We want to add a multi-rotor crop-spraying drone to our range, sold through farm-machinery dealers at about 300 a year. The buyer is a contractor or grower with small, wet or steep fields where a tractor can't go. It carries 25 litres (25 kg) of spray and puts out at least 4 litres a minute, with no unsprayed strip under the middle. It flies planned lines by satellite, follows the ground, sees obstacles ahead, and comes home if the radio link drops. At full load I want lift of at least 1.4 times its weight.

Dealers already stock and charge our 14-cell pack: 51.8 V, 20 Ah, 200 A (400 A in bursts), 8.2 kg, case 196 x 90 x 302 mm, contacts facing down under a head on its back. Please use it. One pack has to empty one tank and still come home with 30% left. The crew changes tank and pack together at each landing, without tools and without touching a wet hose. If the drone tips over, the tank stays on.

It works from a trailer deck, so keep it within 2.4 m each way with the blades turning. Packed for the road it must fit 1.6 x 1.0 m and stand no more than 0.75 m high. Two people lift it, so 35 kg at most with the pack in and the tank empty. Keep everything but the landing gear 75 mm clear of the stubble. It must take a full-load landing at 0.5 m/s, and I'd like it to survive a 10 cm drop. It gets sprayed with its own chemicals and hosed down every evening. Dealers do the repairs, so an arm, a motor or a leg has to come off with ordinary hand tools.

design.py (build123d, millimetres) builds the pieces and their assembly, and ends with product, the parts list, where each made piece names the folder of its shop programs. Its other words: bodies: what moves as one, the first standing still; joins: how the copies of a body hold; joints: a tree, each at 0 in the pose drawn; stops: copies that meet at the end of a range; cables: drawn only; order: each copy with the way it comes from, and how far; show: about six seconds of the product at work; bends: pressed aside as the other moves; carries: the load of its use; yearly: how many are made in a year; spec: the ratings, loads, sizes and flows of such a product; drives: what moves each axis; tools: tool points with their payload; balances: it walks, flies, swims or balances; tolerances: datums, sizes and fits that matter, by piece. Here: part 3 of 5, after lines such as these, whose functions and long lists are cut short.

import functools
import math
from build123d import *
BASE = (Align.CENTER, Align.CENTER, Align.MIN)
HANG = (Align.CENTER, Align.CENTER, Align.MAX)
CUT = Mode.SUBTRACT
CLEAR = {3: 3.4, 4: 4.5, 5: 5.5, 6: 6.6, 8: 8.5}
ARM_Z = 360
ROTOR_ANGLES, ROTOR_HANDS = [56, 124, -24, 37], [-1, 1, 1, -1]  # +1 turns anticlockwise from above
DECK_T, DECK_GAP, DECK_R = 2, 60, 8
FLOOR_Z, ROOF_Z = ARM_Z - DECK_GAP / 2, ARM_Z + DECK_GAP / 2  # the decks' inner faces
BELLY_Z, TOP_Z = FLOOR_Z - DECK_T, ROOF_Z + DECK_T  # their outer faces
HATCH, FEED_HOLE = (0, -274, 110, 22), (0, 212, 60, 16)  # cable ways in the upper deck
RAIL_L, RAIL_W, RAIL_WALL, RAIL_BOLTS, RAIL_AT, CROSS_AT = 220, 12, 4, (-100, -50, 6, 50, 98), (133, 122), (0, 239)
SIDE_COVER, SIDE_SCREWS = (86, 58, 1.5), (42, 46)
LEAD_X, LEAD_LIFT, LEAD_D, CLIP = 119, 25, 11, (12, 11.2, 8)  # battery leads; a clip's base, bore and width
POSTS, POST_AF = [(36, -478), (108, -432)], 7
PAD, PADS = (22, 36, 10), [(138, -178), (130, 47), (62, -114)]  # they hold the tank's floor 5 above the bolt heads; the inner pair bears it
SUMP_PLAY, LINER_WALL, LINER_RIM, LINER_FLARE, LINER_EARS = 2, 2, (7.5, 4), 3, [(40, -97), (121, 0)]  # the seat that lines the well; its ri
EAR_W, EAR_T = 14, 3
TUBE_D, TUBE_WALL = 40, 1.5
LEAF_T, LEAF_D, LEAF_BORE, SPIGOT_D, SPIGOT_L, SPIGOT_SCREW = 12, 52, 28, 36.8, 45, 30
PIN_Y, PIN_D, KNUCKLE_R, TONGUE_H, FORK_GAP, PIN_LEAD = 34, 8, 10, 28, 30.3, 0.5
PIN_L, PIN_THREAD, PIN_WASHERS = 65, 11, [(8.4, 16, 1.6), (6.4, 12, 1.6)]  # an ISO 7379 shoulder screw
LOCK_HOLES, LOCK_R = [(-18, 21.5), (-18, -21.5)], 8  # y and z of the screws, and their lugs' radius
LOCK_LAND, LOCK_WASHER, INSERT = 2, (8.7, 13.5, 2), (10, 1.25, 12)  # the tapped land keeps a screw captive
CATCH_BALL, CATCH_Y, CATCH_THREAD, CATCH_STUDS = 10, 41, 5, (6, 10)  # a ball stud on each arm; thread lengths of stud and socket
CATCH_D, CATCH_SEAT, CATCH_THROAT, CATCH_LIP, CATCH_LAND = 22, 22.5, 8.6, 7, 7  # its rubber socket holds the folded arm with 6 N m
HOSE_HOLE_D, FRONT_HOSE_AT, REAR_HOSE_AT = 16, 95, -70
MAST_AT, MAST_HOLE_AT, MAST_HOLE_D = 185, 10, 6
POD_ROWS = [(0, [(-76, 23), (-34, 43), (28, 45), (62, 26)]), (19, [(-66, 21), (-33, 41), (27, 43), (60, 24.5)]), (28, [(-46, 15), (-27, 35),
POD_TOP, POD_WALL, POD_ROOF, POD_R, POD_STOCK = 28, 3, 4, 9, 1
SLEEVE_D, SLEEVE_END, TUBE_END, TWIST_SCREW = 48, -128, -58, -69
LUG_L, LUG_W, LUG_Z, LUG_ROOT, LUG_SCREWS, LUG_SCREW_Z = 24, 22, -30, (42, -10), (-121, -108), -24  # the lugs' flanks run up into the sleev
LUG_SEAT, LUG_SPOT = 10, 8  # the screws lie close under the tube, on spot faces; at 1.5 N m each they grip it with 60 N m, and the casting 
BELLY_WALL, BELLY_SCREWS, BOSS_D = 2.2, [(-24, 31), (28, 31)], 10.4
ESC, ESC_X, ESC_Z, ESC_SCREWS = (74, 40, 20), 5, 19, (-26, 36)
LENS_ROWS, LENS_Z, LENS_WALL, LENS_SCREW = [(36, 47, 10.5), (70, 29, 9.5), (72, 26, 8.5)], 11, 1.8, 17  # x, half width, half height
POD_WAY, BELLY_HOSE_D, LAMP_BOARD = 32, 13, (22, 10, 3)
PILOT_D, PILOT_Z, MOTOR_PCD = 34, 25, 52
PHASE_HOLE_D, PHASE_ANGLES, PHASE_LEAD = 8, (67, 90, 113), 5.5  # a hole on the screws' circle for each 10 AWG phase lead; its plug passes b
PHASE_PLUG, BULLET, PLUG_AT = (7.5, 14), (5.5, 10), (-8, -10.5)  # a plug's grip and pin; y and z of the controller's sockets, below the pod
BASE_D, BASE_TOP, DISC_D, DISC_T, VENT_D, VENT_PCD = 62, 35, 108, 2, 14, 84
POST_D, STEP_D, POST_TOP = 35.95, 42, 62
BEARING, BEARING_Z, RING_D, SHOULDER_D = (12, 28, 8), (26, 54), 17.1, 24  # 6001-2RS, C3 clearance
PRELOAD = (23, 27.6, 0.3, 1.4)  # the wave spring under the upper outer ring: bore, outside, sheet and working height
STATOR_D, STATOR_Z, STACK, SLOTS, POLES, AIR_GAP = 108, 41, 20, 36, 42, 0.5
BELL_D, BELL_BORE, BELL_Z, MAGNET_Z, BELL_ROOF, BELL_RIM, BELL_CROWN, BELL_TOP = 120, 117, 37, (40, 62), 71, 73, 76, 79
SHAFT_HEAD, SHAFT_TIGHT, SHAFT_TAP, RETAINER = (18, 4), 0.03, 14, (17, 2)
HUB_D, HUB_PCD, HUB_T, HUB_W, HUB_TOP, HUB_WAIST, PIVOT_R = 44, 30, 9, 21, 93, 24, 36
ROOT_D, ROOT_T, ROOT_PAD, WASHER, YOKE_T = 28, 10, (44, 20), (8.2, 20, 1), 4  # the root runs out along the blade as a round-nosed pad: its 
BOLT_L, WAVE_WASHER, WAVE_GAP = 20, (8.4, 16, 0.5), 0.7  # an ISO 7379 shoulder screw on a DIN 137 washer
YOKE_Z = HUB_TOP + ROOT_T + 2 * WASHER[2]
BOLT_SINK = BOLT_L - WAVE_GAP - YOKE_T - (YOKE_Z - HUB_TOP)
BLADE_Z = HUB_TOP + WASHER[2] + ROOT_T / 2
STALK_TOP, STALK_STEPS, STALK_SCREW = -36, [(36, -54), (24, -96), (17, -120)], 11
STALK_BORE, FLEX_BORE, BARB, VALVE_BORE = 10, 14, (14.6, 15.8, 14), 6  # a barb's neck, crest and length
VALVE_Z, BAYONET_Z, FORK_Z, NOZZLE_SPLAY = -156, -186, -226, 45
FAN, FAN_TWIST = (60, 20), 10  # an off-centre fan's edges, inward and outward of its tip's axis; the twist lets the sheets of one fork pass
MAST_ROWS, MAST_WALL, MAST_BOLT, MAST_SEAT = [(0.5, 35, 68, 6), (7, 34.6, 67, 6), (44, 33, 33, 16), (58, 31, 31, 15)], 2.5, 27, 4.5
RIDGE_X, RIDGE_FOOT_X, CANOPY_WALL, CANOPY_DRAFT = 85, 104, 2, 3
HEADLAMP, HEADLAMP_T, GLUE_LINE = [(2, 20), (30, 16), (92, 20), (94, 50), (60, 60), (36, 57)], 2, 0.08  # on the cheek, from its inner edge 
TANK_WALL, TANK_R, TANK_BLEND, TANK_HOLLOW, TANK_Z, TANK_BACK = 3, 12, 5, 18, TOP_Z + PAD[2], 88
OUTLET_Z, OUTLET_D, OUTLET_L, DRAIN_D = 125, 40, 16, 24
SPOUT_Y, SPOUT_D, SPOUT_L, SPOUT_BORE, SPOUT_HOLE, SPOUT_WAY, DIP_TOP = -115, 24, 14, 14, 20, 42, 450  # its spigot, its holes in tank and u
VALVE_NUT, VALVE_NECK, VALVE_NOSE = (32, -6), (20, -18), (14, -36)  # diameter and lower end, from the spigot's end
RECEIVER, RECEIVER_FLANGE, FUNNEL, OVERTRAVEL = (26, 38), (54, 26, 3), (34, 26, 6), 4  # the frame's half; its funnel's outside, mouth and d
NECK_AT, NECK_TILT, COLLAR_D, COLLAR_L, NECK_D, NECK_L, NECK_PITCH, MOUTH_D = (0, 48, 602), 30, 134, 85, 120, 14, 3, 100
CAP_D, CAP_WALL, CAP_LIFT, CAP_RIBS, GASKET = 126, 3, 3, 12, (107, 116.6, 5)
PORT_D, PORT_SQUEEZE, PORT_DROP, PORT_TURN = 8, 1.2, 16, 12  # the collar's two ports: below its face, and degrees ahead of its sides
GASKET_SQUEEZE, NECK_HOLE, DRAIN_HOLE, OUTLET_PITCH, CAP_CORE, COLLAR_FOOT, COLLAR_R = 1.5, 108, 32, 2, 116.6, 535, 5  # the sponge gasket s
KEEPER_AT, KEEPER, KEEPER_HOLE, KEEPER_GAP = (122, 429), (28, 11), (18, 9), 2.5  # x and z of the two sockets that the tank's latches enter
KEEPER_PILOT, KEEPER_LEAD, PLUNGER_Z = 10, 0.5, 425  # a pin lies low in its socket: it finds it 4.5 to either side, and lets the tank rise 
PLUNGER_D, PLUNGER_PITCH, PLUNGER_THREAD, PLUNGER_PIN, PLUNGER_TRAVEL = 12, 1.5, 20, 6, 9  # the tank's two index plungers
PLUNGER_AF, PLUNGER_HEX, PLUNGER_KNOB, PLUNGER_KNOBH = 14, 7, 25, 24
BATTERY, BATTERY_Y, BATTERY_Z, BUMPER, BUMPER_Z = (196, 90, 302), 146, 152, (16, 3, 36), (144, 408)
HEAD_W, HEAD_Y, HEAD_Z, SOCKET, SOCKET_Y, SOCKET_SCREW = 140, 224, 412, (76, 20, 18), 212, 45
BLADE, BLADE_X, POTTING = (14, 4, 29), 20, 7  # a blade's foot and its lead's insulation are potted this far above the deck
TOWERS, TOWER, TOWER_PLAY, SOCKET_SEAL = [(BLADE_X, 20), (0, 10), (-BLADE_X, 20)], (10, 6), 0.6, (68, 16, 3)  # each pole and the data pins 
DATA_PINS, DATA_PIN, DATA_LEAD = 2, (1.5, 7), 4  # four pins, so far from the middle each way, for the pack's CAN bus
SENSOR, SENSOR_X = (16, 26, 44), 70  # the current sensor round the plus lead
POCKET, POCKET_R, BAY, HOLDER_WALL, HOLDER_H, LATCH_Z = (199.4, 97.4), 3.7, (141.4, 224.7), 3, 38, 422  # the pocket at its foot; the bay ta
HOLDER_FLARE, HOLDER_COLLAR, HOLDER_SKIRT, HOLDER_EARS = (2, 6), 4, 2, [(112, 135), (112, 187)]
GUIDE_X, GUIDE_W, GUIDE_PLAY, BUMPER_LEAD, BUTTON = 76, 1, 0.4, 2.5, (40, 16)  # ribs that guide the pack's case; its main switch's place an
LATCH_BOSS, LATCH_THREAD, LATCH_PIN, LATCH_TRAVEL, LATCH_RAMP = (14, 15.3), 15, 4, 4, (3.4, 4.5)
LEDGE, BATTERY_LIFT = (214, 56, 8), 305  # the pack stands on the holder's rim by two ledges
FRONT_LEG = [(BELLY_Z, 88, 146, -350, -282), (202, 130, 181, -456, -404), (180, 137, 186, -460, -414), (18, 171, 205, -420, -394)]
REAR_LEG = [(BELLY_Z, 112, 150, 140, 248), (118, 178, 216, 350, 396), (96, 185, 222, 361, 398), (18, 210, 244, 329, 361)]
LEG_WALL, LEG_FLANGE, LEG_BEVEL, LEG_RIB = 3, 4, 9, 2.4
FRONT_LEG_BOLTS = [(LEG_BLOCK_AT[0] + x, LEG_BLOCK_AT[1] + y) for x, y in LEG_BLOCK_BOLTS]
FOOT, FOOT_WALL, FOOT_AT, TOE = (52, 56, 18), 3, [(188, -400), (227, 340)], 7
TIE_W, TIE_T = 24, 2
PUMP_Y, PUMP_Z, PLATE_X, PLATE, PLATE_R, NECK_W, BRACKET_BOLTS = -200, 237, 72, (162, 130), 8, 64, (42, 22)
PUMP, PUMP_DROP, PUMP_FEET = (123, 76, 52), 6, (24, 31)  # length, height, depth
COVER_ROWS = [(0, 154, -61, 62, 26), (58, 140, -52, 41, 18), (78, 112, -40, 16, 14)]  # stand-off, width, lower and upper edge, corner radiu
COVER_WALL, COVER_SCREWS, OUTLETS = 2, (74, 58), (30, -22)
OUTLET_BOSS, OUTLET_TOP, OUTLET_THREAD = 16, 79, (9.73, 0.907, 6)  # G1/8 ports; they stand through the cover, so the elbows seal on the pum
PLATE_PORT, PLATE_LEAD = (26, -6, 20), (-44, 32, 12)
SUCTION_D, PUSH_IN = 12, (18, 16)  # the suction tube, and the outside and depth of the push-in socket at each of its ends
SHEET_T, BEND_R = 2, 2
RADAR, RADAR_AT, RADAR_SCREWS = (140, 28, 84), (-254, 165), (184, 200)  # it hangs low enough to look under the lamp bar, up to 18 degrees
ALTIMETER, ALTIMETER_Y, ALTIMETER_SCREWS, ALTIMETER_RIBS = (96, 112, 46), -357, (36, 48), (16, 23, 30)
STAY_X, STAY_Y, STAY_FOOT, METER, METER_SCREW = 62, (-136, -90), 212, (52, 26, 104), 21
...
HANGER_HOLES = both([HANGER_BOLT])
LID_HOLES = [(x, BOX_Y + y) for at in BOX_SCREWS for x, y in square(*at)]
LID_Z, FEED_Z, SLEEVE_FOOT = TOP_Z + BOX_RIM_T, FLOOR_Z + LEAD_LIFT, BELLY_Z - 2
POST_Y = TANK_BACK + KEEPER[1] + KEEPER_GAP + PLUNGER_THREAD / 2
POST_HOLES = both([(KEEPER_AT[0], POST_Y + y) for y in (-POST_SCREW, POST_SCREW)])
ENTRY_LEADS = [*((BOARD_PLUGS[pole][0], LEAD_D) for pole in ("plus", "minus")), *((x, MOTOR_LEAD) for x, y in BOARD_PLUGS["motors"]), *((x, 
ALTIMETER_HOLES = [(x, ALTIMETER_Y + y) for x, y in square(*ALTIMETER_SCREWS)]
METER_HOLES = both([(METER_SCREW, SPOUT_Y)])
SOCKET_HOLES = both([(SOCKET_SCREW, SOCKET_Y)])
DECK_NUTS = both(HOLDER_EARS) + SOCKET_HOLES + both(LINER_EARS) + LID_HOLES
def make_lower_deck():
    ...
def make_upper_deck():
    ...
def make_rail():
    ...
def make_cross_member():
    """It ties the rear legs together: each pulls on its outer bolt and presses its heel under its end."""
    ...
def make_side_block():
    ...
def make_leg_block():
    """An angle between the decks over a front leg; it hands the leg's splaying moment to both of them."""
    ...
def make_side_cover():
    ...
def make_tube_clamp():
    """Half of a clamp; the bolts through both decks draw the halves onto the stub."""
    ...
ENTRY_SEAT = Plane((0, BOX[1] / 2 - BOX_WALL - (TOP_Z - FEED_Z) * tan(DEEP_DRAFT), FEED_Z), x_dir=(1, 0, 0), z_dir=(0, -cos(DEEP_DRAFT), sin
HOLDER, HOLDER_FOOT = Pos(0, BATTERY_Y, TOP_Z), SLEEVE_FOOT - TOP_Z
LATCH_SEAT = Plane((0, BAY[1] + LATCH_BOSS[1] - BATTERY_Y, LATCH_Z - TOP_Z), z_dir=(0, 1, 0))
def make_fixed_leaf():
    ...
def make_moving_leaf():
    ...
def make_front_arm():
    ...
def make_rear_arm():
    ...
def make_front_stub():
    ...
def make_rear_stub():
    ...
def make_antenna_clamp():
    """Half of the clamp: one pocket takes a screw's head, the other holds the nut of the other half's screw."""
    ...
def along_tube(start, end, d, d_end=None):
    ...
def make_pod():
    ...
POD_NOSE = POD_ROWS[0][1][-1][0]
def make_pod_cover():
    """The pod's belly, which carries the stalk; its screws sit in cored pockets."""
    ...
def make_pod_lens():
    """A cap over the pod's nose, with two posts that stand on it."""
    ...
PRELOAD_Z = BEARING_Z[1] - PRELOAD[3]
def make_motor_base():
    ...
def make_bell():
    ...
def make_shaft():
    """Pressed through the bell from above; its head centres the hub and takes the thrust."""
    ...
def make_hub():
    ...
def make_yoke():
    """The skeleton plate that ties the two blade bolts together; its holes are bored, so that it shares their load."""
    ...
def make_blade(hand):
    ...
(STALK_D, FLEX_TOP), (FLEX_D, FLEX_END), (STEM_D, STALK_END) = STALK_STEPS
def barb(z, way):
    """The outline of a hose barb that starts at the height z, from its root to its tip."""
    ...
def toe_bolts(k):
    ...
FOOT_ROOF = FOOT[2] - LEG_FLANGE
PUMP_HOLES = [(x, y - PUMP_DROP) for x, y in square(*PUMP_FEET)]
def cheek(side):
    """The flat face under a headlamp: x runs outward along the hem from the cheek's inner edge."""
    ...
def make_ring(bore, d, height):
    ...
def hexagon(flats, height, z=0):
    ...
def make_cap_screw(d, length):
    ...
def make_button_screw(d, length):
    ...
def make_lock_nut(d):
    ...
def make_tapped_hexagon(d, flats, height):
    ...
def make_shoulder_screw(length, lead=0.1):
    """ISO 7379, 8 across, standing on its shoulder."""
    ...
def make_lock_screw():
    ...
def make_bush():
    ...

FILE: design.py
def make_stator():
    """Laminations on a spoked hub, with a coil on each tooth."""
    r = STATOR_D / 2
    with BuildPart() as part:
        with BuildSketch(level(STATOR_Z)):
            Circle(r - 15)
            Circle(r - 19, mode=CUT)
            Circle(STEP_D / 2)
            for angle in (30, 90, 150):
                Rectangle(2 * r - 34, 8, rotation=angle)
            Circle(18, mode=CUT)
            with PolarLocations(r - 1.1, SLOTS):
                Rectangle(2, 7.4)
        extrude(amount=STACK)
        with BuildSketch(level(STATOR_Z - 3.5)):
            with PolarLocations(r - 8.7, SLOTS):
                Rectangle(14, 6)
        extrude(amount=STACK + 7)
        extrude(rounded(level(STATOR_Z), 30, 9, 2, PHASE_HOLES[1]), 2)  # phase terminals
    return part.part


def make_magnet_ring():
    inner = STATOR_D / 2 + AIR_GAP
    with BuildPart() as part:
        with BuildSketch(level(MAGNET_Z[0])):
            Circle(BELL_BORE / 2 - 0.05)
            Circle(inner + 2, mode=CUT)
            with PolarLocations(inner + 1.2, POLES):
                Rectangle(2.4, 6.5)
        extrude(amount=MAGNET_Z[1] - MAGNET_Z[0])
    return part.part


def make_speed_controller():
    """The phase leads come down beside it, and plug into the block on its underside."""
    (length, width, height), (face, z) = ESC, PLUG_AT
    with BuildPart() as part:
        extrude(rounded(level(ESC_Z), length, width, 5, (ESC_X, 0)), -height)
        extrude(rounded(level(ESC_Z - height), 32, width / 2 + face, 1.5, (0, (face - width / 2) / 2)), z - 5 - (ESC_Z - height))
        add(drill([(x, -z) for x, y in PHASE_HOLES], *BULLET, Plane((0, face, 0), x_dir=(1, 0, 0), z_dir=(0, 1, 0))), mode=CUT)
        add(drill([(x, 0) for x in ESC_SCREWS], CLEAR[3], height, level(ESC_Z)), mode=CUT)
    return part.part


def make_phase_plug():
    (d, length), (pin, depth) = PHASE_PLUG, BULLET
    return turned([(0, -depth), (pin / 2 - 0.8, -depth), (pin / 2, 0.8 - depth), (pin / 2, 0), (d / 2, 0), (d / 2, length - 2), (PHASE_LEAD / 2, length), (0, length)])


def make_pod_lamp():
    with BuildPart() as part:
        Box(*LAMP_BOARD[:2], 1.5, align=BASE)
        with GridLocations(4.4, 0, 5, 1):
            Box(3.5, 3.5, LAMP_BOARD[2], align=BASE)
    return part.part


STEM_TOP, HOSE_GRIP = FLEX_END + BARB[2], 16


def make_nozzle_valve():
    """The anti-drip valve; its diaphragm cap looks along +y, and the hose is pushed into the top of its stem."""
    side = Plane((0, 0, VALVE_Z), z_dir=(0, 1, 0))
    with BuildPart() as part:
        add(turned([(0, STEM_TOP), *barb(FLEX_END, 1)[::-1], (STEM_D / 2, FLEX_END), (STEM_D / 2, STALK_END), (10, STALK_END), (10, STALK_END - 5), (8.5, STALK_END - 6),
                    (8.5, VALVE_Z + 19), (14, VALVE_Z + 19), (14, VALVE_Z + 16), (10.5, VALVE_Z + 16), (10.5, BAYONET_Z + 8), (15, BAYONET_Z + 6), (15, BAYONET_Z), (0, BAYONET_Z)]))
        with Locations(side.offset(-17)):
            Cone(7, 13, 12, align=BASE)
        with Locations(side.offset(-5)):
            Cylinder(13, 22, align=BASE)
        with BuildSketch(side.offset(15)):
            Circle(16.5)
            with PolarLocations(16.5, 8):
                Circle(2)
        extrude(amount=15)
        for d, depth in ((VALVE_BORE, STEM_TOP - BAYONET_Z), (8, HOSE_GRIP)):
            add(drill([(0, 0)], d, depth, level(STEM_TOP)), mode=CUT)
    return part.part


BRANCHES = [Plane((0, 0, FORK_Z), x_dir=(cos(NOZZLE_SPLAY), 0, side * sin(NOZZLE_SPLAY)), z_dir=(side * sin(NOZZLE_SPLAY), 0, -cos(NOZZLE_SPLAY))) for side in SIDES]
BRANCH_L, NOZZLE_CAP_L = 22, 24


def make_nozzle_fork():
    with BuildPart() as part:
        add(turned([(0, BAYONET_Z), (16.5, BAYONET_Z), (16.5, BAYONET_Z - 20), (10, BAYONET_Z - 24), (10, FORK_Z + 2), (0, FORK_Z + 2)]))
        extrude(outline(both([(15, BAYONET_Z - 6), (22, BAYONET_Z - 10), (22, BAYONET_Z - 25), (13, BAYONET_Z - 21)]), Plane.XZ), 2, both=True)
        with Locations((0, 0, FORK_Z)):
            Sphere(11.5)
        with Locations(*BRANCHES):
            Cylinder(9.5, BRANCH_L, align=BASE)
        with Locations(*BRANCHES):
            Cylinder(2.5, BRANCH_L, align=BASE, mode=CUT)
        add(drill([(0, 0)], VALVE_BORE, BAYONET_Z - FORK_Z + 4, level(BAYONET_Z)), mode=CUT)
    return part.part


def make_nozzle_cap():
    with BuildPart() as part:
        add(turned([(0, 0), (13, 0), (14, 1), (14, 16), (10, 20), (10, NOZZLE_CAP_L), (0, NOZZLE_CAP_L)]))
        extrude(outline(both([(12, 6), (21, 10), (23, NOZZLE_CAP_L), (9, NOZZLE_CAP_L - 2)]), Plane.XZ), 2.5, both=True)
        Cylinder(2.5, NOZZLE_CAP_L, align=BASE, mode=CUT)
    return part.part


def make_nozzle_tip():
    """Its slot lies along x and is cut deeper toward +x, where the fan opens wide."""
    floor = lambda x: 2.2 - x * tan((FAN[0] - FAN[1]) / 4)
    with BuildPart() as part:
        Cone(6, 5, 4, align=BASE)
        extrude(outline([(-7, floor(-7)), (7, floor(7)), (7, 5), (-7, 5)], Plane.XZ), 0.6, both=True, mode=CUT)
        Cone(2.5, 0.8, 2.6, align=BASE, mode=CUT)
    return part.part


def make_rtk_antenna():
    return turned([(0, -10), (6, -10), (6, 0), (13.5, 0), (13.5, 53), (12, 55), (0, 55)])


def make_whip():
    return turned([(0, -10), (6, -10), (6, 0), (9, 0), (9, 3), (6.5, 6), (5, 118), (3.5, 121), (0, 121)])


PUMP_AXIS_Z, PUMP_MOTOR_D, PUMP_PORTS = 28, 46, [(x, y + PUMP_DROP) for x, y in both([OUTLETS])]


def pump_rotor(gap):
    """The motor's bell, its shaft, and the eccentric that works the diaphragm."""
    with BuildPart() as part:
        for start, end, d, lift in ((-56, -22, 38, 0), (-22, 10, 6, 0), (-4, 6, 16 + 6 * gap, 1.5 * (not gap))):
            with Locations(Plane.YZ.offset(start - gap)):
                with Locations((0, PUMP_AXIS_Z + lift)):
                    Cylinder(d / 2 + gap * (0.05 if d == 6 else 1), end - start + 2 * gap, align=BASE)
    return part.part


def make_pump_body():
    length, height, depth = PUMP
    top = COVER_ROWS[-1][0] - COVER_WALL - 2
    with BuildPart() as part:
        extrude(rounded(Plane.XY, 2 * PUMP_FEET[0] + 14, height, 6), 4)
        with Locations(Plane.YZ.offset(-length / 2)):
            with Locations((0, PUMP_AXIS_Z)):
                Cylinder(PUMP_MOTOR_D / 2, length / 2, align=BASE)
        extrude(rounded(Plane.YZ.offset(-12), 48, depth - 5, 8, (0, depth / 2 + 0.5)), 28)  # crank case
        extrude(rounded(Plane.YZ.offset(16), 52, depth - 2, 10, (0, depth / 2 + 1)), length / 2 - 16)  # valve head
        extrude(rounded(level(depth - 8), 2 * OUTLETS[0] + 18, 18, 8.5, (0, PUMP_PORTS[0][1])), top - depth + 8)  # outlet gallery
        add(drill(PUMP_PORTS, OUTLET_BOSS, OUTLET_TOP - top, level(OUTLET_TOP)))
        add(drill([(PLATE_PORT[0], 0)], PUSH_IN[0], PUSH_IN[1] + 3, level(1)))  # inlet
        add(drill([(PLATE_PORT[0], 0)], SUCTION_D, PUSH_IN[1], level(-2)), mode=CUT)
        add(pump_rotor(1), mode=CUT)
        add(drill([(0, PUMP_AXIS_Z)], 4, 6, Plane.YZ.offset(6 - length / 2)), mode=CUT)  # breather
        add(drill(square(*PUMP_FEET), CLEAR[4], 4, level(4)), mode=CUT)
        add(drill(PUMP_PORTS, OUTLET_THREAD[0], OUTLET_THREAD[2] + 3, level(OUTLET_TOP)), mode=CUT)
    return part.part


def make_pump_rotor():
    return pump_rotor(0)


ELBOW_H, ELBOW_L, ELBOW_D, COLLET_D, COLLET_L = 15, 21, 15, 11, 6


def make_elbow():
    with BuildPart() as part:
        Cylinder(OUTLET_THREAD[0] / 2, OUTLET_THREAD[2], align=HANG)
        Cylinder(6.2, ELBOW_H, align=BASE)
        add(hexagon(13, 5))
        with Locations(Plane((0, -ELBOW_D / 2, ELBOW_H), z_dir=(0, 1, 0))):
            Cylinder(ELBOW_D / 2, ELBOW_L + ELBOW_D / 2, align=BASE)
        fillet(part.faces().filter_by(Axis.Y).sort_by(Axis.Y)[0].edges(), 0.8)
        for d, depth in ((COLLET_D, COLLET_L), (6, ELBOW_L)):
            add(drill([(0, 0)], d, depth, Plane((0, ELBOW_L, ELBOW_H), z_dir=(0, 1, 0))), mode=CUT)
        add(drill([(0, 0)], 5.6, ELBOW_H + 4 + OUTLET_THREAD[2], level(ELBOW_H + 4)), mode=CUT)
    return part.part


def make_elbow_collet():
    return turned([(4, -COLLET_L), (COLLET_D / 2, -COLLET_L), (COLLET_D / 2, 0), (7, 0), (7, 2.5), (4, 2.5)])


def case(size, r=4, z=0, edge=1.5):
    with BuildPart() as part:
        extrude(rounded(level(z), *size[:2], r), size[2])
        chamfer(part.faces().sort_by(Axis.Z)[-1].edges(), edge)
    return part.part


def ports(name):
    """The sockets on a module's lid: the rear row from left to right, then the front row."""
    width, length, _ = MODULES[name][0]
    count = int((width - 2) // PORT_PITCH)
    return [((k - (count - 1) / 2) * PORT_PITCH, end * (length / 2 - 6)) for end in SIDES for k in range(count)]


def make_module(name):
    size = MODULES[name][0]
    with BuildPart() as part:
        add(case(size))
        with BuildSketch(level(size[2])):
            with Locations(*ports(name)):
                Rectangle(PORT_PITCH - 2, 5)
            if name == "Radio":  # cooling fins
                with GridLocations(6, 0, 9, 1):
                    Rectangle(2, size[1] - 24)
        extrude(amount=PORT_H)
    return part.part


def make_cable_entry():
    """It goes into the box's window from inside, and its lip snaps over the wall; slit inserts grip the leads, whose plugs pass the bare window."""
    (width, height, r), (reach, t), (lip, lip_t) = ENTRY, ENTRY_FLANGE, ENTRY_LIP
    with BuildPart() as part:
        for z, grow, thick in ((0, reach, t), (0, ENTRY_SQUEEZE, -BOX_WALL), (-BOX_WALL, lip, -lip_t)):
            extrude(rounded(level(z), width + 2 * grow, height + 2 * grow, r + grow), thick)
        chamfer(part.faces().sort_by(Axis.Z)[0].edges(), lip_t / 2)
        for x, d in ENTRY_LEADS:
            add(drill([(x, 0)], d, t + BOX_WALL + lip_t, level(t)), mode=CUT)
    return part.part


def make_ball_stud():
    reach = CATCH_Y - TUBE_D / 2
    with BuildPart() as part:
        Cylinder(CATCH_THREAD / 2, CATCH_STUDS[0], align=HANG)
        add(hexagon(8, 3))
        Cylinder(3, reach, align=BASE)
        with Locations((0, 0, reach)):
            Sphere(CATCH_BALL / 2)
    return part.part


def make_ball_socket():
    """The ball goes in through a funnel and snaps past the throat."""
    top, r = CATCH_SEAT + CATCH_LIP, CATCH_THROAT / 2
    with BuildPart() as part:
        add(turned([(0, -CATCH_STUDS[1]), (CATCH_THREAD / 2, -CATCH_STUDS[1]), (CATCH_THREAD / 2, 0), (CATCH_D / 2, 0), (CATCH_D / 2 - 1.5, top), (CATCH_BALL / 2 + 2, top), (r, CATCH_SEAT + 3.3), (r, CATCH_SEAT), (0, CATCH_SEAT)]))
        with Locations((0, 0, CATCH_SEAT)):
            Sphere(CATCH_BALL / 2 + 0.1, mode=CUT)
    return part.part


def make_flow_meter():
    """It hangs from z = 0; the inlet is above, and an outlet for each pump looks forward. All three are push-in sockets."""
    (d, depth), face = PUSH_IN, -METER[1] / 2 - METER_NECK
    with BuildPart() as part:
        extrude(rounded(Plane.XY, *METER[:2], 5), -METER[2])
        add(drill(both([METER_PORT]), d, -face, across(face)))
        add(drill(both([(METER_SCREW, 0)]), 4, 11), mode=CUT)
        for bore, length in ((SUCTION_D, depth), (8, -METER_PORT[1])):
            add(drill([(0, 0)], bore, length), mode=CUT)
        for bore, length in ((SUCTION_D, depth), (8, -face)):
            add(drill(both([METER_PORT]), bore, length, across(face)), mode=CUT)
        with Locations((0, 0, METER_PORT[1])):
            Box(2 * METER_PORT[0] + 8, 8, 10, mode=CUT)
    return part.part


METER_PORT, METER_NECK = (10, PUMP_Z + PLATE_PORT[1] - BELLY_Z + SHEET_T), 9


def make_radar():
    with BuildPart() as part:
        extrude(rounded(Plane.XZ, RADAR[0], RADAR[2], 4), RADAR[1] / 2, both=True)
        extrude(rounded(across(-RADAR[1] / 2), RADAR[0] - 16, RADAR[2] - 12, 6), 4, taper=25)
        extrude(rounded(across(-RADAR[1] / 2), 22, 30, 3, (0, 14)), 8)
        with BuildSketch(across(-RADAR[1] / 2 - 2.5)):  # recesses of the face
            with Locations(*both([(44, 6)])):
                RectangleRounded(12, 44, 4)
            with Locations((0, -22)):
                RectangleRounded(64, 14, 4)
        extrude(amount=2, mode=CUT)
        add(drill(square(RADAR[0] / 2 - 5, RADAR[2] / 2 - 5), 5.5, 1.5, across(-RADAR[1] / 2 - 1.5)))  # screw heads
        for side in SIDES:
            add(drill([(0, side * (z - RADAR_AT[1])) for z in RADAR_SCREWS], 3, 8, Plane((side * RADAR[0] / 2, 0, 0), x_dir=(0, 1, 0), z_dir=(side, 0, 0))), mode=CUT)
    return part.part


def make_altimeter():
    """The terrain radar, drawn upside down on its mounting face."""
    with BuildPart() as part:
        add(case(ALTIMETER, 10, edge=5))
        with BuildSketch(*(level(z) for z in ALTIMETER_RIBS)):  # the grooves between its cooling ribs
            Rectangle(ALTIMETER[0] + 2, ALTIMETER[1] - 30)
            Rectangle(ALTIMETER[0] - 4, ALTIMETER[1] - 30, mode=CUT)
        extrude(amount=3, mode=CUT)
        add(drill(square(*ALTIMETER_SCREWS), 4, 8, level(8)), mode=CUT)
    return part.part


def make_camera():
    """It looks along +z from its mounting face: a lens between two light windows."""
    with BuildPart() as part:
        add(case(CAMERA, 15, edge=3))
        add(drill(both([(38, 0)]), 22, 2, level(CAMERA[2])), mode=CUT)
        with Locations((0, 0, CAMERA[2])):
            Cone(10, 8, 3, align=BASE)
        add(drill(both([(CAMERA_SCREW, 0)]), 4, 8, level(8)), mode=CUT)
    return part.part


def make_lamp():
    """A spot lamp on an M5 stud."""
    r, length = LAMP[0] / 2, LAMP[1]
    return turned([(0, -10), (2.5, -10), (2.5, 0), (r - 1, 0), (r - 1, length - 8), (r, length - 7), (r, length), (r - 2, length), (r - 2.5, length - 1), (0, length - 1)])


BUMPERS = [Pos(x, BATTERY_Y + y, z) for z in BUMPER_Z for x, y in square(BATTERY[0] / 2 + 1 - BUMPER[0] / 2, BATTERY[1] / 2 + BUMPER[1] - BUMPER[0] / 2)]
BLADES, SOCKET_TOP = both([(BLADE_X, SOCKET_Y)]), TOP_Z + SOCKET[2]
DATA_HOLES = [(x, SOCKET_Y + y) for x, y in square(DATA_PINS, DATA_PINS)]


def towers(z, grow=0):
    """The outlines of the socket's three towers, moved out by grow."""
    return [rounded(level(z), width + 2 * grow, TOWER[0] + 2 * grow, 2 + grow, (x, SOCKET_Y)) for x, width in TOWERS]


def make_bumper():
    with BuildPart() as part:
        extrude(rounded(Plane.XY, BUMPER[0], BUMPER[0], 3), BUMPER[2])
        chamfer(part.faces().sort_by(Axis.Z)[0].edges(), BUMPER_LEAD)
    return part.part


def make_battery():
    width, depth, height = BATTERY
    top, back = BATTERY_Z + height, BATTERY_Y + depth / 2
    bumpers = [at * make_bumper() for at in BUMPERS]
    ramp = [(HEAD_Y - LATCH_RAMP[0], HEAD_Z), (HEAD_Y, HEAD_Z + LATCH_RAMP[1])]  # it pushes the latch pin back as the pack goes in
    slope = Plane((BUTTON[0], (HEAD_Y + back) / 2, top - 11), x_dir=(1, 0, 0), z_dir=(0, 22, HEAD_Y - back))
    with BuildPart() as part:
        extrude(rounded(level(BATTERY_Z), width, depth, 6, (0, BATTERY_Y)), height)
        extrude(outline([(back - 5, HEAD_Z), *ramp, (HEAD_Y, top - 22), (back, top), (back - 5, top)], Plane.YZ), HEAD_W / 2, both=True)
        extrude(rounded(level(top), 130, 26, 6, (0, BATTERY_Y)), 10)  # folded handle
        add(drill([(0, 6)], BUTTON[1], 3, slope.offset(2)))  # main switch
        with BuildSketch(level(BATTERY_Z)):  # flutes
            with Locations((0, BATTERY_Y)):
                with GridLocations(width, 44, 2, 2):
                    Rectangle(3, 4)
        extrude(amount=height, mode=CUT)
        for side in SIDES:  # finger recesses
            extrude(rounded(Plane.YZ.offset(side * width / 2), 32, 26, 8, (BATTERY_Y, top)), 2, both=True, mode=CUT)
        extrude(rounded(level(TOP_Z + HOLDER_H), *LEDGE[:2], 3, (0, BATTERY_Y)), LEDGE[2])
        add(bumpers, mode=CUT)
        with BuildSketch(level(HEAD_Z)):
            with Locations(*BLADES):
                Rectangle(BLADE[0] + 3, BLADE[1])  # sprung jaws bear on a blade's flanks; its edges are free
        extrude(amount=18, mode=CUT)
        for recess in towers(HEAD_Z, TOWER_PLAY):
            extrude(recess, SOCKET_TOP + TOWER[1] + 1 - HEAD_Z, mode=CUT)
        add(drill(DATA_HOLES, DATA_PIN[0], 12, level(HEAD_Z + 12)), mode=CUT)
        add(drill([(0, 0)], LATCH_PIN + 1.2, 6, Plane((0, HEAD_Y, LATCH_Z), z_dir=(0, 1, 0))), mode=CUT)
    return part.part


def make_socket():
    with BuildPart() as part:
        extrude(rounded(level(TOP_Z), *SOCKET[:2], 4, (0, SOCKET_Y)), SOCKET[2])
        extrude(rounded(level(TOP_Z), 2 * SOCKET_SCREW + 14, 16, 6, (0, SOCKET_Y)), EAR_T)
        for tower in towers(SOCKET_TOP):
            extrude(tower, TOWER[1])
        add(drill(DATA_HOLES, *DATA_PIN, level(SOCKET_TOP + TOWER[1] + DATA_PIN[1])))
        with BuildSketch(level(TOP_Z + POTTING)):
            with Locations(*BLADES):
                Rectangle(*BLADE[:2])
        extrude(amount=BLADE[2], mode=CUT)
        extrude(rounded(level(TOP_Z), FEED_HOLE[2] - 1, FEED_HOLE[3] - 1, 6, FEED_HOLE[:2]), -2 * DECK_T)  # the skirt keeps the leads off the deck's edge
        for points, d in ((BLADES, LEAD_D), ([(0, SOCKET_Y)], DATA_LEAD)):
            add(drill(points, d, POTTING + 2 * DECK_T, level(TOP_Z + POTTING)), mode=CUT)
        add(drill(SOCKET_HOLES, CLEAR[4], EAR_T, level(TOP_Z + EAR_T)), mode=CUT)
    return part.part


def make_socket_seal():
    """The pack's head squeezes it by a third."""
    with BuildPart() as part:
        extrude(rounded(level(SOCKET_TOP), *SOCKET_SEAL[:2], 4, (0, SOCKET_Y)), SOCKET_SEAL[2])
        for tower in towers(SOCKET_TOP):
            extrude(tower, SOCKET_SEAL[2], mode=CUT)
    return part.part


def make_current_sensor():
    """Its split core closes round a lead along x."""
    with BuildPart() as part:
        add(case(SENSOR, 3))
        add(drill([(0, LEAD_LIFT)], LEAD_D + 1, SENSOR[0], Plane.YZ.offset(SENSOR[0] / 2)), mode=CUT)
    return part.part


def make_socket_blade():
    with BuildPart() as part:
        Box(*BLADE, align=BASE)
        chamfer(part.faces().sort_by(Axis.Z)[-1].edges(), 1.4)
    return part.part


def make_phase_bush():
    r, length = PHASE_HOLE_D / 2, BASE_TOP - POD_TOP + POD_ROOF
    return turned([(r - 0.9, -1.5), (r + 0.8, -1.5), (r + 0.8, 0), (r, 0), (r, length), (r - 0.9, length)])


def make_preload_spring():
    """Three waves, at their working height."""
    bore, d, t, height = PRELOAD
    wave = (height - t) / 2
    edges = [Edge.make_spline([(size / 2 * cos(a), size / 2 * sin(a), wave + wave * cos(3 * a)) for a in range(0, 360, 10)], periodic=True) for size in (bore, d)]
    with BuildPart() as part:
        extrude(Face.make_surface_from_curves(*edges), amount=t, dir=(0, 0, 1))
    return part.part


def make_grommet():
    r = PLATE_LEAD[2] / 2
    return turned([(r - 1.5, 1.5), (r + 2, 1.5), (r + 2, 0), (r, 0), (r, -SHEET_T), (r + 2, -SHEET_T), (r + 2, -SHEET_T - 1.5), (r - 1.5, -SHEET_T - 1.5)])


def make_tube_grommet(hole):
    """It lies in the wall of a tube along x, on the side -z."""
    outer, inner, lip = TUBE_D / 2, TUBE_D / 2 - TUBE_WALL, 0.8
    wall = along_tube(-hole, hole, 2 * outer) - along_tube(-hole, hole, 2 * inner) - drill([(0, 0)], hole, TUBE_D)
    with BuildPart() as part:
        Cylinder(hole / 2 + 1.5, TUBE_D, align=HANG)
        add(along_tube(-hole, hole, 2 * (outer + lip)), mode=Mode.INTERSECT)
        add([along_tube(-hole, hole, 2 * (inner - lip)), wall, drill([(0, 0)], hole - 2 * lip, TUBE_D)], mode=CUT)
    return part.part


def make_hatch_guard():
    width, length = HATCH[2:]
    with BuildPart() as part:
        for z, height, grow in ((-1, 1, 3), (0, DECK_T, 0), (DECK_T, 1, 3)):
            extrude(rounded(level(z), width + 2 * grow, length + 2 * grow, 6 + grow), height)
        extrude(rounded(level(-1), width - 2, length - 2, 5), DECK_T + 2, mode=CUT)
    return part.part


def make_lead_clip():
    """A jaw on a post, for a lead along y."""
    base, bore, width = CLIP
    with BuildPart() as part:
        Box(base, base, 1.5, align=BASE)
        with BuildSketch(Plane.XZ):
            Rectangle(4, LEAD_LIFT, align=(Align.CENTER, Align.MIN))
            with Locations((0, LEAD_LIFT)):
                Circle(bore / 2 + 1.5)
                Circle(bore / 2, mode=CUT)
                Rectangle(0.65 * bore, bore, align=(Align.CENTER, Align.MIN), mode=CUT)
        extrude(amount=width / 2, both=True)
    return part.part


def make_latch_body():
    with BuildPart() as part:
        Cylinder(4, LATCH_THREAD, align=HANG)
        add(hexagon(10, 5))
        Cylinder(LATCH_PIN / 2 + 0.03, 4 * LATCH_THREAD, mode=CUT)
    return part.part


def make_latch_pin():
    r, tip = LATCH_PIN / 2, -LATCH_THREAD - LATCH_TRAVEL
    return turned([(0, tip), (r - 0.4, tip), (r, tip + 0.4), (r, 5), (5.5, 5), (6, 11), (9, 15), (9, 18), (6, 21), (0, 22)])


def make_plunger_body():
    with BuildPart() as body:
        Cylinder(PLUNGER_D / 2, PLUNGER_THREAD, align=(Align.CENTER, Align.CENTER, Align.MAX))
        chamfer(body.edges().group_by(Axis.Z)[0], 0.6 * PLUNGER_PITCH)
        with BuildSketch():
            RegularPolygon(PLUNGER_AF / 2, 6, major_radius=False)
        extrude(amount=PLUNGER_HEX)
        Cylinder(PLUNGER_PIN / 2 + 0.03, 4 * PLUNGER_THREAD, mode=Mode.SUBTRACT)
    return body.part


def make_plunger_plunger():
    low, r = PLUNGER_HEX + 0.3, PLUNGER_KNOB / 2  # the knob's underside
    with BuildPart() as plunger:
        with Locations((0, 0, -PLUNGER_THREAD - PLUNGER_TRAVEL)):
            Cylinder(PLUNGER_PIN / 2, PLUNGER_THREAD + PLUNGER_TRAVEL + low + 1, align=(Align.CENTER, Align.CENTER, Align.MIN))
        chamfer(plunger.edges().group_by(Axis.Z)[0], 0.08 * PLUNGER_PIN)
        with BuildSketch(Plane.XZ):
            with BuildLine():
                neck = Spline((0.62 * r, low), (0.94 * r, low + 0.55 * PLUNGER_KNOBH), tangents=((-0.1, 1), (1, 0.9)))
                rim = ThreePointArc(neck @ 1, (r, low + 0.65 * PLUNGER_KNOBH), (0.93 * r, low + 0.76 * PLUNGER_KNOBH))
                crown = Spline(rim @ 1, (0, low + PLUNGER_KNOBH), tangents=((-0.6, 0.5), (-1, 0)))
                Polyline(crown @ 1, (0, low), neck @ 0)
            make_face()
        revolve(axis=Axis.Z)
    return plunger.part


VALVE_TOP = TANK_Z - SPOUT_L


def make_outlet_valve():
    """The tank's half of the coupling. It screws onto the outlet spigot, whose end lies on z = 0, and takes the dip tube from above."""
    (nut, nut_end), (neck, neck_end), (nose, tip) = VALVE_NUT, VALVE_NECK, VALVE_NOSE
    return turned([(SUCTION_D / 2, 0), (SPOUT_D / 2, 0), (SPOUT_D / 2, SPOUT_L - 1), (nut / 2, SPOUT_L - 1), (nut / 2, nut_end + 3), (nut / 2 - 3, nut_end), (neck / 2, nut_end), (neck / 2, neck_end + 1),
                   (nose / 2, neck_end - 2), (nose / 2, tip + 1.5), (nose / 2 - 1.5, tip), (4, tip), (4, -PUSH_IN[1]), (SUCTION_D / 2, -PUSH_IN[1])])


def make_coupling_socket():
    """The frame's half, on the lower deck; its stem goes down into the flow meter. Inside it the seat floats 3 each way."""
    (d, height), (rim, mouth, depth), stem = RECEIVER, FUNNEL, -DECK_T - SHEET_T - PUSH_IN[1]
    bore, floor = VALVE_NOSE[0] / 2 + 0.1, VALVE_TOP + VALVE_NOSE[1] - OVERTRAVEL - FLOOR_Z
    with BuildPart() as part:
        extrude(rounded(Plane.XY, *RECEIVER_FLANGE[:2], 6), RECEIVER_FLANGE[2])
        add(drill([(0, 0)], d - 1, RECEIVER_FLANGE[2], level(RECEIVER_FLANGE[2])), mode=CUT)
        add(turned([(4, stem), (SUCTION_D / 2 - 0.8, stem), (SUCTION_D / 2, stem + 0.8), (SUCTION_D / 2, 0), (d / 2 - 0.2, 0), (d / 2 - 0.2, height - depth - 2), (rim / 2, height - 2), (rim / 2, height),
                    (mouth / 2, height), (bore, height - depth), (bore, floor), (4, floor)]))
        add(drill(both([(METER_SCREW, 0)]), CLEAR[4], RECEIVER_FLANGE[2], level(RECEIVER_FLANGE[2])), mode=CUT)
    return part.part


FILTER_H = 42


def make_drain_cap():
    """It screws onto the sump's spigot, whose end lies on z = 0; its filter stands up into the sump and takes the dip tube in a swivelling socket."""
    with BuildPart() as part:
        add(turned([(0, 0), (OUTLET_D / 2, 0), (OUTLET_D / 2, 15), (24, 15), (24, -3), (23, -4), (0, -4)]))
        add(taper([(0, 0)], DRAIN_D - 3, FILTER_H))
        for bore, length in ((SUCTION_D, PUSH_IN[1]), (10, FILTER_H - OUTLET_L)):
            add(drill([(0, 0)], bore, length, level(FILTER_H)), mode=CUT)
        with Locations((0, 0, OUTLET_L + TANK_WALL)):
            Box(DRAIN_D, 6, 6, align=BASE, mode=CUT)
    return part.part


def make_strainer():
    r, rim = MOUTH_D / 2 - 1, GASKET[0] / 2 - 0.5
    return turned([(0, -50), (r - 8, -50), (r, 0), (rim, 0), (rim, 1.5), (r - 1, 1.5), (r - 9, -49), (0, -49)])


def make_port_plug():
    """A barbed plug for the tank's wall, which lies under z = 0."""
    r, back = (PORT_D + PORT_SQUEEZE) / 2, -TANK_WALL - 0.4
    return turned([(0, 5), (7, 5), (8, 4), (8, 0), (r, 0), (r, back), (r + 0.8, back), (r - 1, back - 3), (0, back - 3)])


def make_breather():
    """The same barb under a hooded valve, whose mouth looks down along -x."""
    hood = Plane((0, 0, 22), z_dir=(1, 0, 0))
    with BuildPart() as part:
        add(make_port_plug())
        Cylinder(5, 14, align=BASE)
        with Locations(hood.offset(-8)):
            Cylinder(13, 15, align=BASE)
        fillet(part.edges().filter_by(GeomType.CIRCLE).filter_by(lambda e: e.radius == 13).sort_by(Axis.X)[-1], 6)
        add(drill([(0, 0)], 4, 30, level(22)), mode=CUT)
        add(drill([(0, 0)], 8, 11, hood.offset(3)), mode=CUT)
    return part.part

# ---------------------------------------------------------------- where each copy stands

OVER = Rot(180, 0, 0)


def upright(points, z):
    return [Pos(x, y, z) for x, y in points]


def hanging(points, z):
    return [Pos(x, y, z) * OVER for x, y in points]


def on(frames, *places):
    return [(frame.location if isinstance(frame, Plane) else frame) * place for frame in frames for place in places or [Location()]]


def facing(at, way):
    return Plane(at, z_dir=way).location


def toe_nuts(k):
    outer = (FRONT_LEG if k < 2 else REAR_LEG)[-1][2]
    return [Pos(x, y, FOOT[2] + LEG_FLANGE - (outer - abs(x)) * tan(0.6) + 0.03) for x, y in toe_bolts(k)]


HERE = [Location()]
MASTS = on(FOLDS[2:], Pos(MAST_AT, 0, 0), Pos(MAST_AT, 0, 0) * OVER)
TO_PIN_SIDE, TO_LOCK_SIDE = Rot(90, 0, 0), Rot(-90, 0, 0)  # they turn what lies under a tube to that side
CATCHES = on(BLOCKS, facing((BLOCK_CATCH, -RAIL_W / 2 - SIDE_COVER[2], 0), (0, -1, 0))) + [rail * facing((RAIL_CATCH, -side * RAIL_W / 2, 0), (0, -side, 0)) for rail, side in zip(RAILS, SIDES)]
LATCH_POSTS = upright(both([(KEEPER_AT[0], POST_Y)]), TOP_Z)
PLUNGERS = on(LATCH_POSTS, facing((0, PLUNGER_THREAD / 2, PLUNGER_Z - TOP_Z), (0, 1, 0)))
NOZZLES = [shaft * Rot(0, 0, 180 * (k > 1)) for k, shaft in enumerate(SHAFTS)]
PIVOTS = [Rot(0, 0, turn) * Pos(PIVOT_R, 0, 0) for turn in (0, 180)]
PUMPS = on(PLATES, Pos(0, -PUMP_DROP, 0))
ELBOWS = on(PLATES, *upright(both([OUTLETS]), OUTLET_TOP))
LATCH = HOLDER * LATCH_SEAT.location
LOCKS = on(LEAVES, *(facing((0, y, z), (1, 0, 0)) for y, z in LOCK_HOLES))
TIPS = [branch.location * Pos(0, 0, BRANCH_L + NOZZLE_CAP_L) * Rot(0, 0, turn + FAN_TWIST) for branch, turn in zip(BRANCHES, (180, 0))]  # the fans lie across the track, wide side inward
CLIPS = both([(LEAD_X, 84), (LEAD_X, 160), (BOARD_PLUGS["plus"][0], -200)])
NOSE_LEAN = math.degrees(math.atan2(POD_NOSE - POD_ROWS[1][1][-1][0], POD_ROWS[1][0]))
BOARD_POSTS = [(x, BOARD_Y + y) for x, y in BOARD_HOLES]
CW, CCW = ([k for k in range(4) if ROTOR_HANDS[k] == hand] for hand in (-1, 1))

PLACES = {
    "Lower deck": HERE, "Upper deck": HERE, "Rail": RAILS, "Cross member": [Pos(*CROSS_AT, ARM_Z)], "Side block": BLOCKS, "Leg block": LEG_BLOCKS,
    "Lead clip": upright(CLIPS, FLOOR_Z), "Hatch guard": upright([HATCH[:2]], ROOF_Z),
    "Side cover": on(BLOCKS, across(-RAIL_W / 2).location),
    "Side cover screw": on(BLOCKS, *on([across(-RAIL_W / 2 - SIDE_COVER[2])], *upright(square(SIDE_SCREWS[0] / 2, SIDE_SCREWS[1] / 2), 0))),
    "Frame bolt": upright(FRAME_HOLES, TOP_Z), "Frame nut": hanging(FRAME_HOLES, BELLY_Z), "Block screw": upright(BLOCK_HOLES, TOP_Z),
    "Post": upright(both(POSTS), FLOOR_Z), "Post screw": hanging(both(POSTS), BELLY_Z) + upright(both(POSTS), TOP_Z),
    "Tube clamp": on(CLAMPS, OVER, Location()), "Clamp bolt": upright(CLAMP_HOLES, TOP_Z), "Clamp nut": hanging(CLAMP_HOLES, BELLY_Z),
    "Front stub": LEAVES[:2], "Rear stub": LEAVES[2:], "Front arm": LEAVES[:2], "Rear arm": LEAVES[2:], "Fixed leaf": LEAVES, "Moving leaf": LEAVES,
    "Stub screw": on(LEAVES[2:], beside(-LEAF_T - SPIGOT_SCREW, TUBE_D / 2).location), "Ball stud": on(LEAVES, beside(LEAF_T + SPIGOT_SCREW, TUBE_D / 2).location), "Ball socket": CATCHES,
    "Bush": [Pos(x, y, ARM_Z) * turn * Pos(0, 0, TONGUE_H / 2) for x, y in PIN_HOLES for turn in (Location(), OVER)],
    "Hinge pin": upright(PIN_HOLES, TOP_Z - PIN_L), "Pin washer": hanging(PIN_HOLES, BELLY_Z), "Nut washer": hanging(PIN_HOLES, BELLY_Z - PIN_WASHERS[0][2]),
    "Pin nut": hanging(PIN_HOLES, BELLY_Z - PIN_WASHERS[0][2] - PIN_WASHERS[1][2]),
    "Lock insert": on(LOCKS, Pos(0, 0, -INSERT[2] - 0.3)), "Lock washer": on(LOCKS, Pos(0, 0, LEAF_T)), "Lock screw": on(LOCKS, Pos(0, 0, LEAF_T + LOCK_WASHER[2])),
    "Hose grommet": on(LEAVES[:2], Pos(FRONT_HOSE_AT, 0, 0) * TO_PIN_SIDE) + on(LEAVES[2:], Pos(REAR_HOSE_AT, 0, 0) * TO_LOCK_SIDE),
    "Antenna grommet": on(LEAVES[2:], *(Pos(MAST_AT + MAST_HOLE_AT, 0, 0) * turn for turn in (TO_PIN_SIDE, TO_LOCK_SIDE))),
    "Antenna clamp": MASTS, "Antenna screw": on(MASTS, Pos(0, MAST_BOLT, MAST_SEAT)), "Antenna clamp nut": on(MASTS, Pos(0, -MAST_BOLT, MAST_SEAT)),
    "RTK antenna": on(MASTS[::2], Pos(0, 0, MAST_ROWS[-1][0])), "Whip antenna": on(MASTS[1::2], Pos(0, 0, MAST_ROWS[-1][0])),
    "Antenna nut": on(MASTS, Pos(0, 0, MAST_ROWS[-1][0] - MAST_WALL) * OVER),
    "Pod": PODS, "Pod cover": PODS, "Pod lens": PODS, "Speed controller": PODS, "Motor base": PODS, "Stator": PODS, "Stalk": PODS,
    "Pod lamp": on(PODS, Plane((POD_NOSE - LENS_Z * tan(NOSE_LEAN), 0, LENS_Z), x_dir=(0, 1, 0), z_dir=(cos(NOSE_LEAN), 0, sin(NOSE_LEAN))).location),
    "Phase bush": on(PODS, *upright(PHASE_HOLES, POD_TOP - POD_ROOF)), "Grommet": on(PLATES, Pos(*PLATE_LEAD[:2])),
    "Phase plug": on(PODS, *(facing((x, *PLUG_AT), (0, 1, 0)) for x, y in PHASE_HOLES)),
    "Sleeve screw": on(PODS, *(facing((x, -LUG_SEAT, LUG_SCREW_Z), (0, -1, 0)) for x in LUG_SCREWS)),
    "Twist screw": on(PODS, *hanging([(TWIST_SCREW, 0)], -SLEEVE_D / 2)),
    "Motor screw": on(PODS, *hanging(ring(MOTOR_PCD, 4), POD_TOP - POD_ROOF)),
    "Controller screw": on(PODS, *hanging([(x, 0) for x in ESC_SCREWS], ESC_Z - ESC[2])),
    "Pod cover screw": on(PODS, *hanging(abreast(BELLY_SCREWS), -3)),
    "Lens screw": on(PODS, *(facing((LENS_ROWS[-1][0], side * LENS_SCREW, LENS_Z), (1, 0, 0)) for side in SIDES)),
    "Stalk screw": on(PODS, *upright(abreast([(0, STALK_SCREW)]), STALK_TOP + BELLY_WALL + 0.6)),
    "Stalk sleeve": on(PODS, Pos(0, 0, FLEX_END)), "Nozzle valve": NOZZLES, "Nozzle fork": NOZZLES,
    "Nozzle cap": on(NOZZLES, *on(BRANCHES, Pos(0, 0, BRANCH_L))), "Nozzle tip": on(NOZZLES, *TIPS),
    "Bearing outer ring": on(PODS, *(Pos(0, 0, z) for z in BEARING_Z)), "Bearing inner ring": on(ROTORS, *(Pos(0, 0, z) for z in BEARING_Z)),
    "Bearing spacer": on(ROTORS, Pos(0, 0, BEARING_Z[0] + BEARING[2])), "Bell spacer": on(ROTORS, Pos(0, 0, POST_TOP)), "Preload spring": on(PODS, Pos(0, 0, PRELOAD_Z)),
    "Bell": ROTORS, "Magnet ring": ROTORS, "Shaft": ROTORS, "Hub": ROTORS,
    "Retainer": on(ROTORS, Pos(0, 0, BEARING_Z[0] - RETAINER[1])), "Shaft screw": on(ROTORS, Pos(0, 0, BEARING_Z[0] - RETAINER[1]) * OVER),
    "Hub screw": on(ROTORS, *upright(ring(HUB_PCD, 4), BELL_TOP + HUB_T)), "Yoke": on(ROTORS, Pos(0, 0, YOKE_Z)),
    "Wave washer": on(ROTORS, *on(PIVOTS, Pos(0, 0, YOKE_Z + YOKE_T))),
    "Blade bolt": on(ROTORS, *on(PIVOTS, Pos(0, 0, HUB_TOP - BOLT_SINK))), "Friction washer": on(ROTORS, *on(PIVOTS, Pos(0, 0, HUB_TOP), Pos(0, 0, BLADE_Z + ROOT_T / 2))),
    "Clockwise blade": on([ROTORS[k] for k in CW], *on(PIVOTS, Pos(0, 0, BLADE_Z))), "Anticlockwise blade": on([ROTORS[k] for k in CCW], *on(PIVOTS, Pos(0, 0, BLADE_Z))),
    "Front right leg": HERE, "Front left leg": HERE, "Rear right leg": HERE, "Rear left leg": HERE, "Foot": FEET,
    "Leg bolt": upright(LEG_HOLES, TOP_Z), "Leg insert": upright(both(FRONT_LEG_BOLTS[::2] + REAR_LEG_BOLTS[:1]), BELLY_Z), "Long leg insert": upright(both(FRONT_LEG_BOLTS[1:2] + RAIL_LEG_BOLTS), BELLY_Z), "Sole": FEET,
    "Skid tie": on(FEET[:2], Pos(0, TIE_SPAN / 2 - TOE, FOOT_ROOF - TIE_T)),
    "Foot screw": on(FEET, *hanging([(0, -TOE)], FOOT_ROOF - TIE_T)), "Foot nut": [at for k in range(4) for at in toe_nuts(k)],
    "Pump bracket": HERE, "Lamp bar": HERE, "Sump stay": HERE, "Stay edging": upright(both([(STAY_X - SHEET_T / 2, STAY_EDGE)]), STAY_FOOT),
    "Bracket screw": upright(BRACKET_HOLES + HANGER_HOLES, FLOOR_Z), "Bracket nut": hanging(BRACKET_HOLES + HANGER_HOLES, BELLY_Z - SHEET_T),
    "Pump body": PUMPS, "Pump rotor": PUMPS, "Pump cover": on(PLATES),
    "Pump screw": on(PLATES, *upright(PUMP_HOLES, 4)), "Pump nut": on(PLATES, *hanging(PUMP_HOLES, -SHEET_T)),
    "Pump cover screw": on(PLATES, *upright(square(*COVER_SCREWS), COVER_WALL + 0.5)), "Pump cover nut": on(PLATES, *hanging(square(*COVER_SCREWS), -SHEET_T)),
    "Outlet elbow": ELBOWS, "Elbow collet": on(ELBOWS, facing((0, ELBOW_L, ELBOW_H), (0, 1, 0))),
    "Obstacle radar": [Pos(0, *RADAR_AT)], "Radar screw": [facing((side * PLATE_X, RADAR_AT[0], z), (side, 0, 0)) for side in SIDES for z in RADAR_SCREWS],
    "Terrain radar": hanging([(0, ALTIMETER_Y)], BELLY_Z), "Terrain radar screw": upright(ALTIMETER_HOLES, FLOOR_Z),
    "Flow meter": [Pos(0, SPOUT_Y, BELLY_Z - SHEET_T)], "Coupling socket": [Pos(0, SPOUT_Y, FLOOR_Z)], "Meter screw": upright(METER_HOLES, FLOOR_Z + RECEIVER_FLANGE[2]),
    "Camera": on([across(BAR_Y)], Pos(0, CAMERA_Z)), "Camera screw": on([across(BAR_Y)], *hanging(both([(CAMERA_SCREW, CAMERA_Z)]), -SHEET_T)),
    "Lamp": on([across(BAR_Y - BAR_DEPTH)], *upright(both([LAMP_AT]), 0)), "Lamp nut": on([across(BAR_Y - BAR_DEPTH)], *hanging(both([LAMP_AT]), -SHEET_T)),
    "Power board": [Pos(0, BOARD_Y, BOARD_Z)], "Board insert": upright(BOARD_POSTS, BOARD_Z), "Board screw": upright(BOARD_POSTS, BOARD_Z + BOARD[2]),
    "Power box": [Pos(0, BOX_Y)], "Box lid": [Pos(0, BOX_Y, LID_Z)], "Lid gasket": [Pos(0, BOX_Y, LID_Z - GROOVE[2])], "Lid screw": upright(LID_HOLES, LID_Z + SHEET_T),
    "Cable entry": [Pos(0, BOX_Y) * ENTRY_SEAT.location],
    "Damper": [Pos(*MODULES["Flight controller"][1], LID_Z + SHEET_T)],
    **{name: [Pos(*at, (LID_Z + SHEET_T if name in ON_LID else TOP_Z) + DAMPER_T * (name == "Flight controller"))] for name, (size, at) in MODULES.items()},
    "Canopy": HERE, "Headlamp": [cheek(1).offset(GLUE_LINE).location, cheek(-1).offset(-HEADLAMP_T - GLUE_LINE).location],
    "Canopy screw": on(TABS, Pos(0, 0, CANOPY_WALL + 0.12)), "Canopy nut": on(TABS, Pos(0, 0, -DECK_T) * OVER),
    "Battery holder": [HOLDER], "Battery socket": HERE, "Socket blade": upright(BLADES, TOP_Z + POTTING), "Socket seal": HERE, "Current sensor": [Pos(SENSOR_X, SOCKET_Y, FLOOR_Z)],
    "Holder screw": upright(both(HOLDER_EARS) + SOCKET_HOLES + both(LINER_EARS), TOP_Z + EAR_T), "Holder nut": hanging(DECK_NUTS, ROOF_Z),
    "Tank seat": HERE, "Latch post": LATCH_POSTS, "Latch post screw": hanging(POST_HOLES, ROOF_Z),
    "Plunger body": PLUNGERS, "Plunger pin": PLUNGERS, "Keeper": on(KEEPERS),
    "Latch body": [LATCH], "Latch pin": [LATCH], "Battery": HERE, "Battery bumper": BUMPERS,
    "Tank pad": upright(both(PADS), TOP_Z), "Tank": HERE, "Filler neck": on([NECK]), "Drain spigot": on([DRAIN]), "Filler cap": on([NECK]), "Cap gasket": on([NECK.offset(NECK_L - GASKET_SQUEEZE)]), "Strainer": on([NECK.offset(NECK_L)]),
    "Port plug": PORTS[:1], "Breather": PORTS[1:], "Drain cap": [Pos(0, 0, OUTLET_Z - OUTLET_L)], "Outlet spigot": on([SPOUT]), "Outlet valve": [Pos(0, SPOUT_Y, VALVE_TOP)],
}


def copies(name, shape):
    return [place * shape for place in PLACES[name]]


if __name__ == "__main__":
    assembly = Compound(children=[
        *copies("Lower deck", make_lower_deck()),  # Lower deck
        *copies("Upper deck", make_upper_deck()),  # Upper deck
        *copies("Rail", make_rail()),  # Rail
        *copies("Cross member", make_cross_member()),  # Cross member
        *copies("Side block", make_side_block()),  # Side block
        *copies("Leg block", make_leg_block()),  # Leg block
        *copies("Block screw", make_button_screw(4, 10)),  # Block screw
        *copies("Lead clip", make_lead_clip()),  # Lead clip
        *copies("Hatch guard", make_hatch_guard()),  # Hatch guard
        *copies("Side cover", make_side_cover()),  # Side cover
        *copies("Side cover screw", make_button_screw(3, 8)),  # Side cover screw
        *copies("Frame bolt", make_cap_screw(5, 75)),  # Frame bolt
        *copies("Frame nut", make_lock_nut(5)),  # Frame nut
        *copies("Post", make_tapped_hexagon(4, POST_AF, DECK_GAP)),  # Post
        *copies("Post screw", make_button_screw(4, 10)),  # Post screw
        *copies("Tube clamp", make_tube_clamp()),  # Tube clamp
        *copies("Clamp bolt", make_cap_screw(4, 70)),  # Clamp bolt
        *copies("Clamp nut", make_lock_nut(4)),  # Clamp nut
        *copies("Front stub", make_front_stub()),  # Front stub
        *copies("Rear stub", make_rear_stub()),  # Rear stub
        *copies("Fixed leaf", make_fixed_leaf()),  # Fixed leaf
        *copies("Stub screw", make_button_screw(4, 6)),  # Stub screw
        *copies("Hinge pin", make_shoulder_screw(PIN_L, PIN_LEAD)),  # Hinge pin
        *copies("Pin washer", make_ring(*PIN_WASHERS[0])),  # Pin washer
        *copies("Nut washer", make_ring(*PIN_WASHERS[1])),  # Nut washer
        *copies("Pin nut", make_lock_nut(6)),  # Pin nut
        *copies("Lock insert", make_ring(8, *INSERT[::2])),  # Lock insert
        *copies("Lock washer", make_ring(*LOCK_WASHER)),  # Lock washer
        *copies("Lock screw", make_lock_screw()),  # Lock screw
        *copies("Moving leaf", make_moving_leaf()),  # Moving leaf
        *copies("Bush", make_bush()),  # Bush
        *copies("Front arm", make_front_arm()),  # Front arm
        *copies("Rear arm", make_rear_arm()),  # Rear arm
        *copies("Ball stud", make_ball_stud()),  # Ball stud
        *copies("Ball socket", make_ball_socket()),  # Ball socket
        *copies("Hose grommet", make_tube_grommet(HOSE_HOLE_D)),  # Hose grommet
        *copies("Antenna grommet", make_tube_grommet(MAST_HOLE_D)),  # Antenna grommet
        *copies("Antenna clamp", make_antenna_clamp()),  # Antenna clamp
        *copies("Antenna screw", make_cap_screw(4, 16)),  # Antenna screw
        *copies("Antenna clamp nut", make_lock_nut(4)),  # Antenna clamp nut
        *copies("RTK antenna", make_rtk_antenna()),  # RTK antenna
        *copies("Whip antenna", make_whip()),  # Whip antenna
        *copies("Antenna nut", make_tapped_hexagon(12, 18, 6)),  # Antenna nut
        *copies("Pod", make_pod()),  # Pod
        *copies("Sleeve screw", make_cap_screw(4, 20)),  # Sleeve screw
        *copies("Twist screw", make_button_screw(4, 6)),  # Twist screw
        *copies("Pod cover", make_pod_cover()),  # Pod cover
        *copies("Pod cover screw", make_cap_screw(3, 10)),  # Pod cover screw
        *copies("Pod lens", make_pod_lens()),  # Pod lens
        *copies("Pod lamp", make_pod_lamp()),  # Pod lamp
        *copies("Lens screw", make_button_screw(3, 16)),  # Lens screw
        *copies("Speed controller", make_speed_controller()),  # Speed controller
        *copies("Controller screw", make_cap_screw(3, 25)),  # Controller screw
        *copies("Motor base", make_motor_base()),  # Motor base
        *copies("Motor screw", make_cap_screw(4, 10)),  # Motor screw
        *copies("Phase bush", make_phase_bush()),  # Phase bush
        *copies("Phase plug", make_phase_plug()),  # Phase plug
        *copies("Stator", make_stator()),  # Stator
        *copies("Bearing outer ring", make_ring(RING_D + 0.4, *BEARING[1:])),  # Bearing outer ring
        *copies("Bearing inner ring", make_ring(BEARING[0], RING_D, BEARING[2])),  # Bearing inner ring
        *copies("Preload spring", make_preload_spring()),  # Preload spring
        *copies("Bearing spacer", make_ring(BEARING[0] + 0.2, 16, BEARING_Z[1] - BEARING_Z[0] - BEARING[2])),  # Bearing spacer
        *copies("Bell spacer", make_ring(BEARING[0] + 0.2, 16, BELL_ROOF - POST_TOP)),  # Bell spacer
        *copies("Bell", make_bell()),  # Bell
        *copies("Magnet ring", make_magnet_ring()),  # Magnet ring
        *copies("Shaft", make_shaft()),  # Shaft
        *copies("Retainer", make_ring(5.3, *RETAINER)),  # Retainer
        *copies("Shaft screw", make_button_screw(5, 12)),  # Shaft screw
        *copies("Hub", make_hub()),  # Hub
        *copies("Hub screw", make_cap_screw(4, 16)),  # Hub screw
        *copies("Friction washer", make_ring(*WASHER)),  # Friction washer
        *copies("Clockwise blade", make_blade(-1)),  # Clockwise blade
        *copies("Anticlockwise blade", make_blade(1)),  # Anticlockwise blade
        *copies("Yoke", make_yoke()),  # Yoke
        *copies("Wave washer", make_ring(*WAVE_WASHER)),  # Wave washer
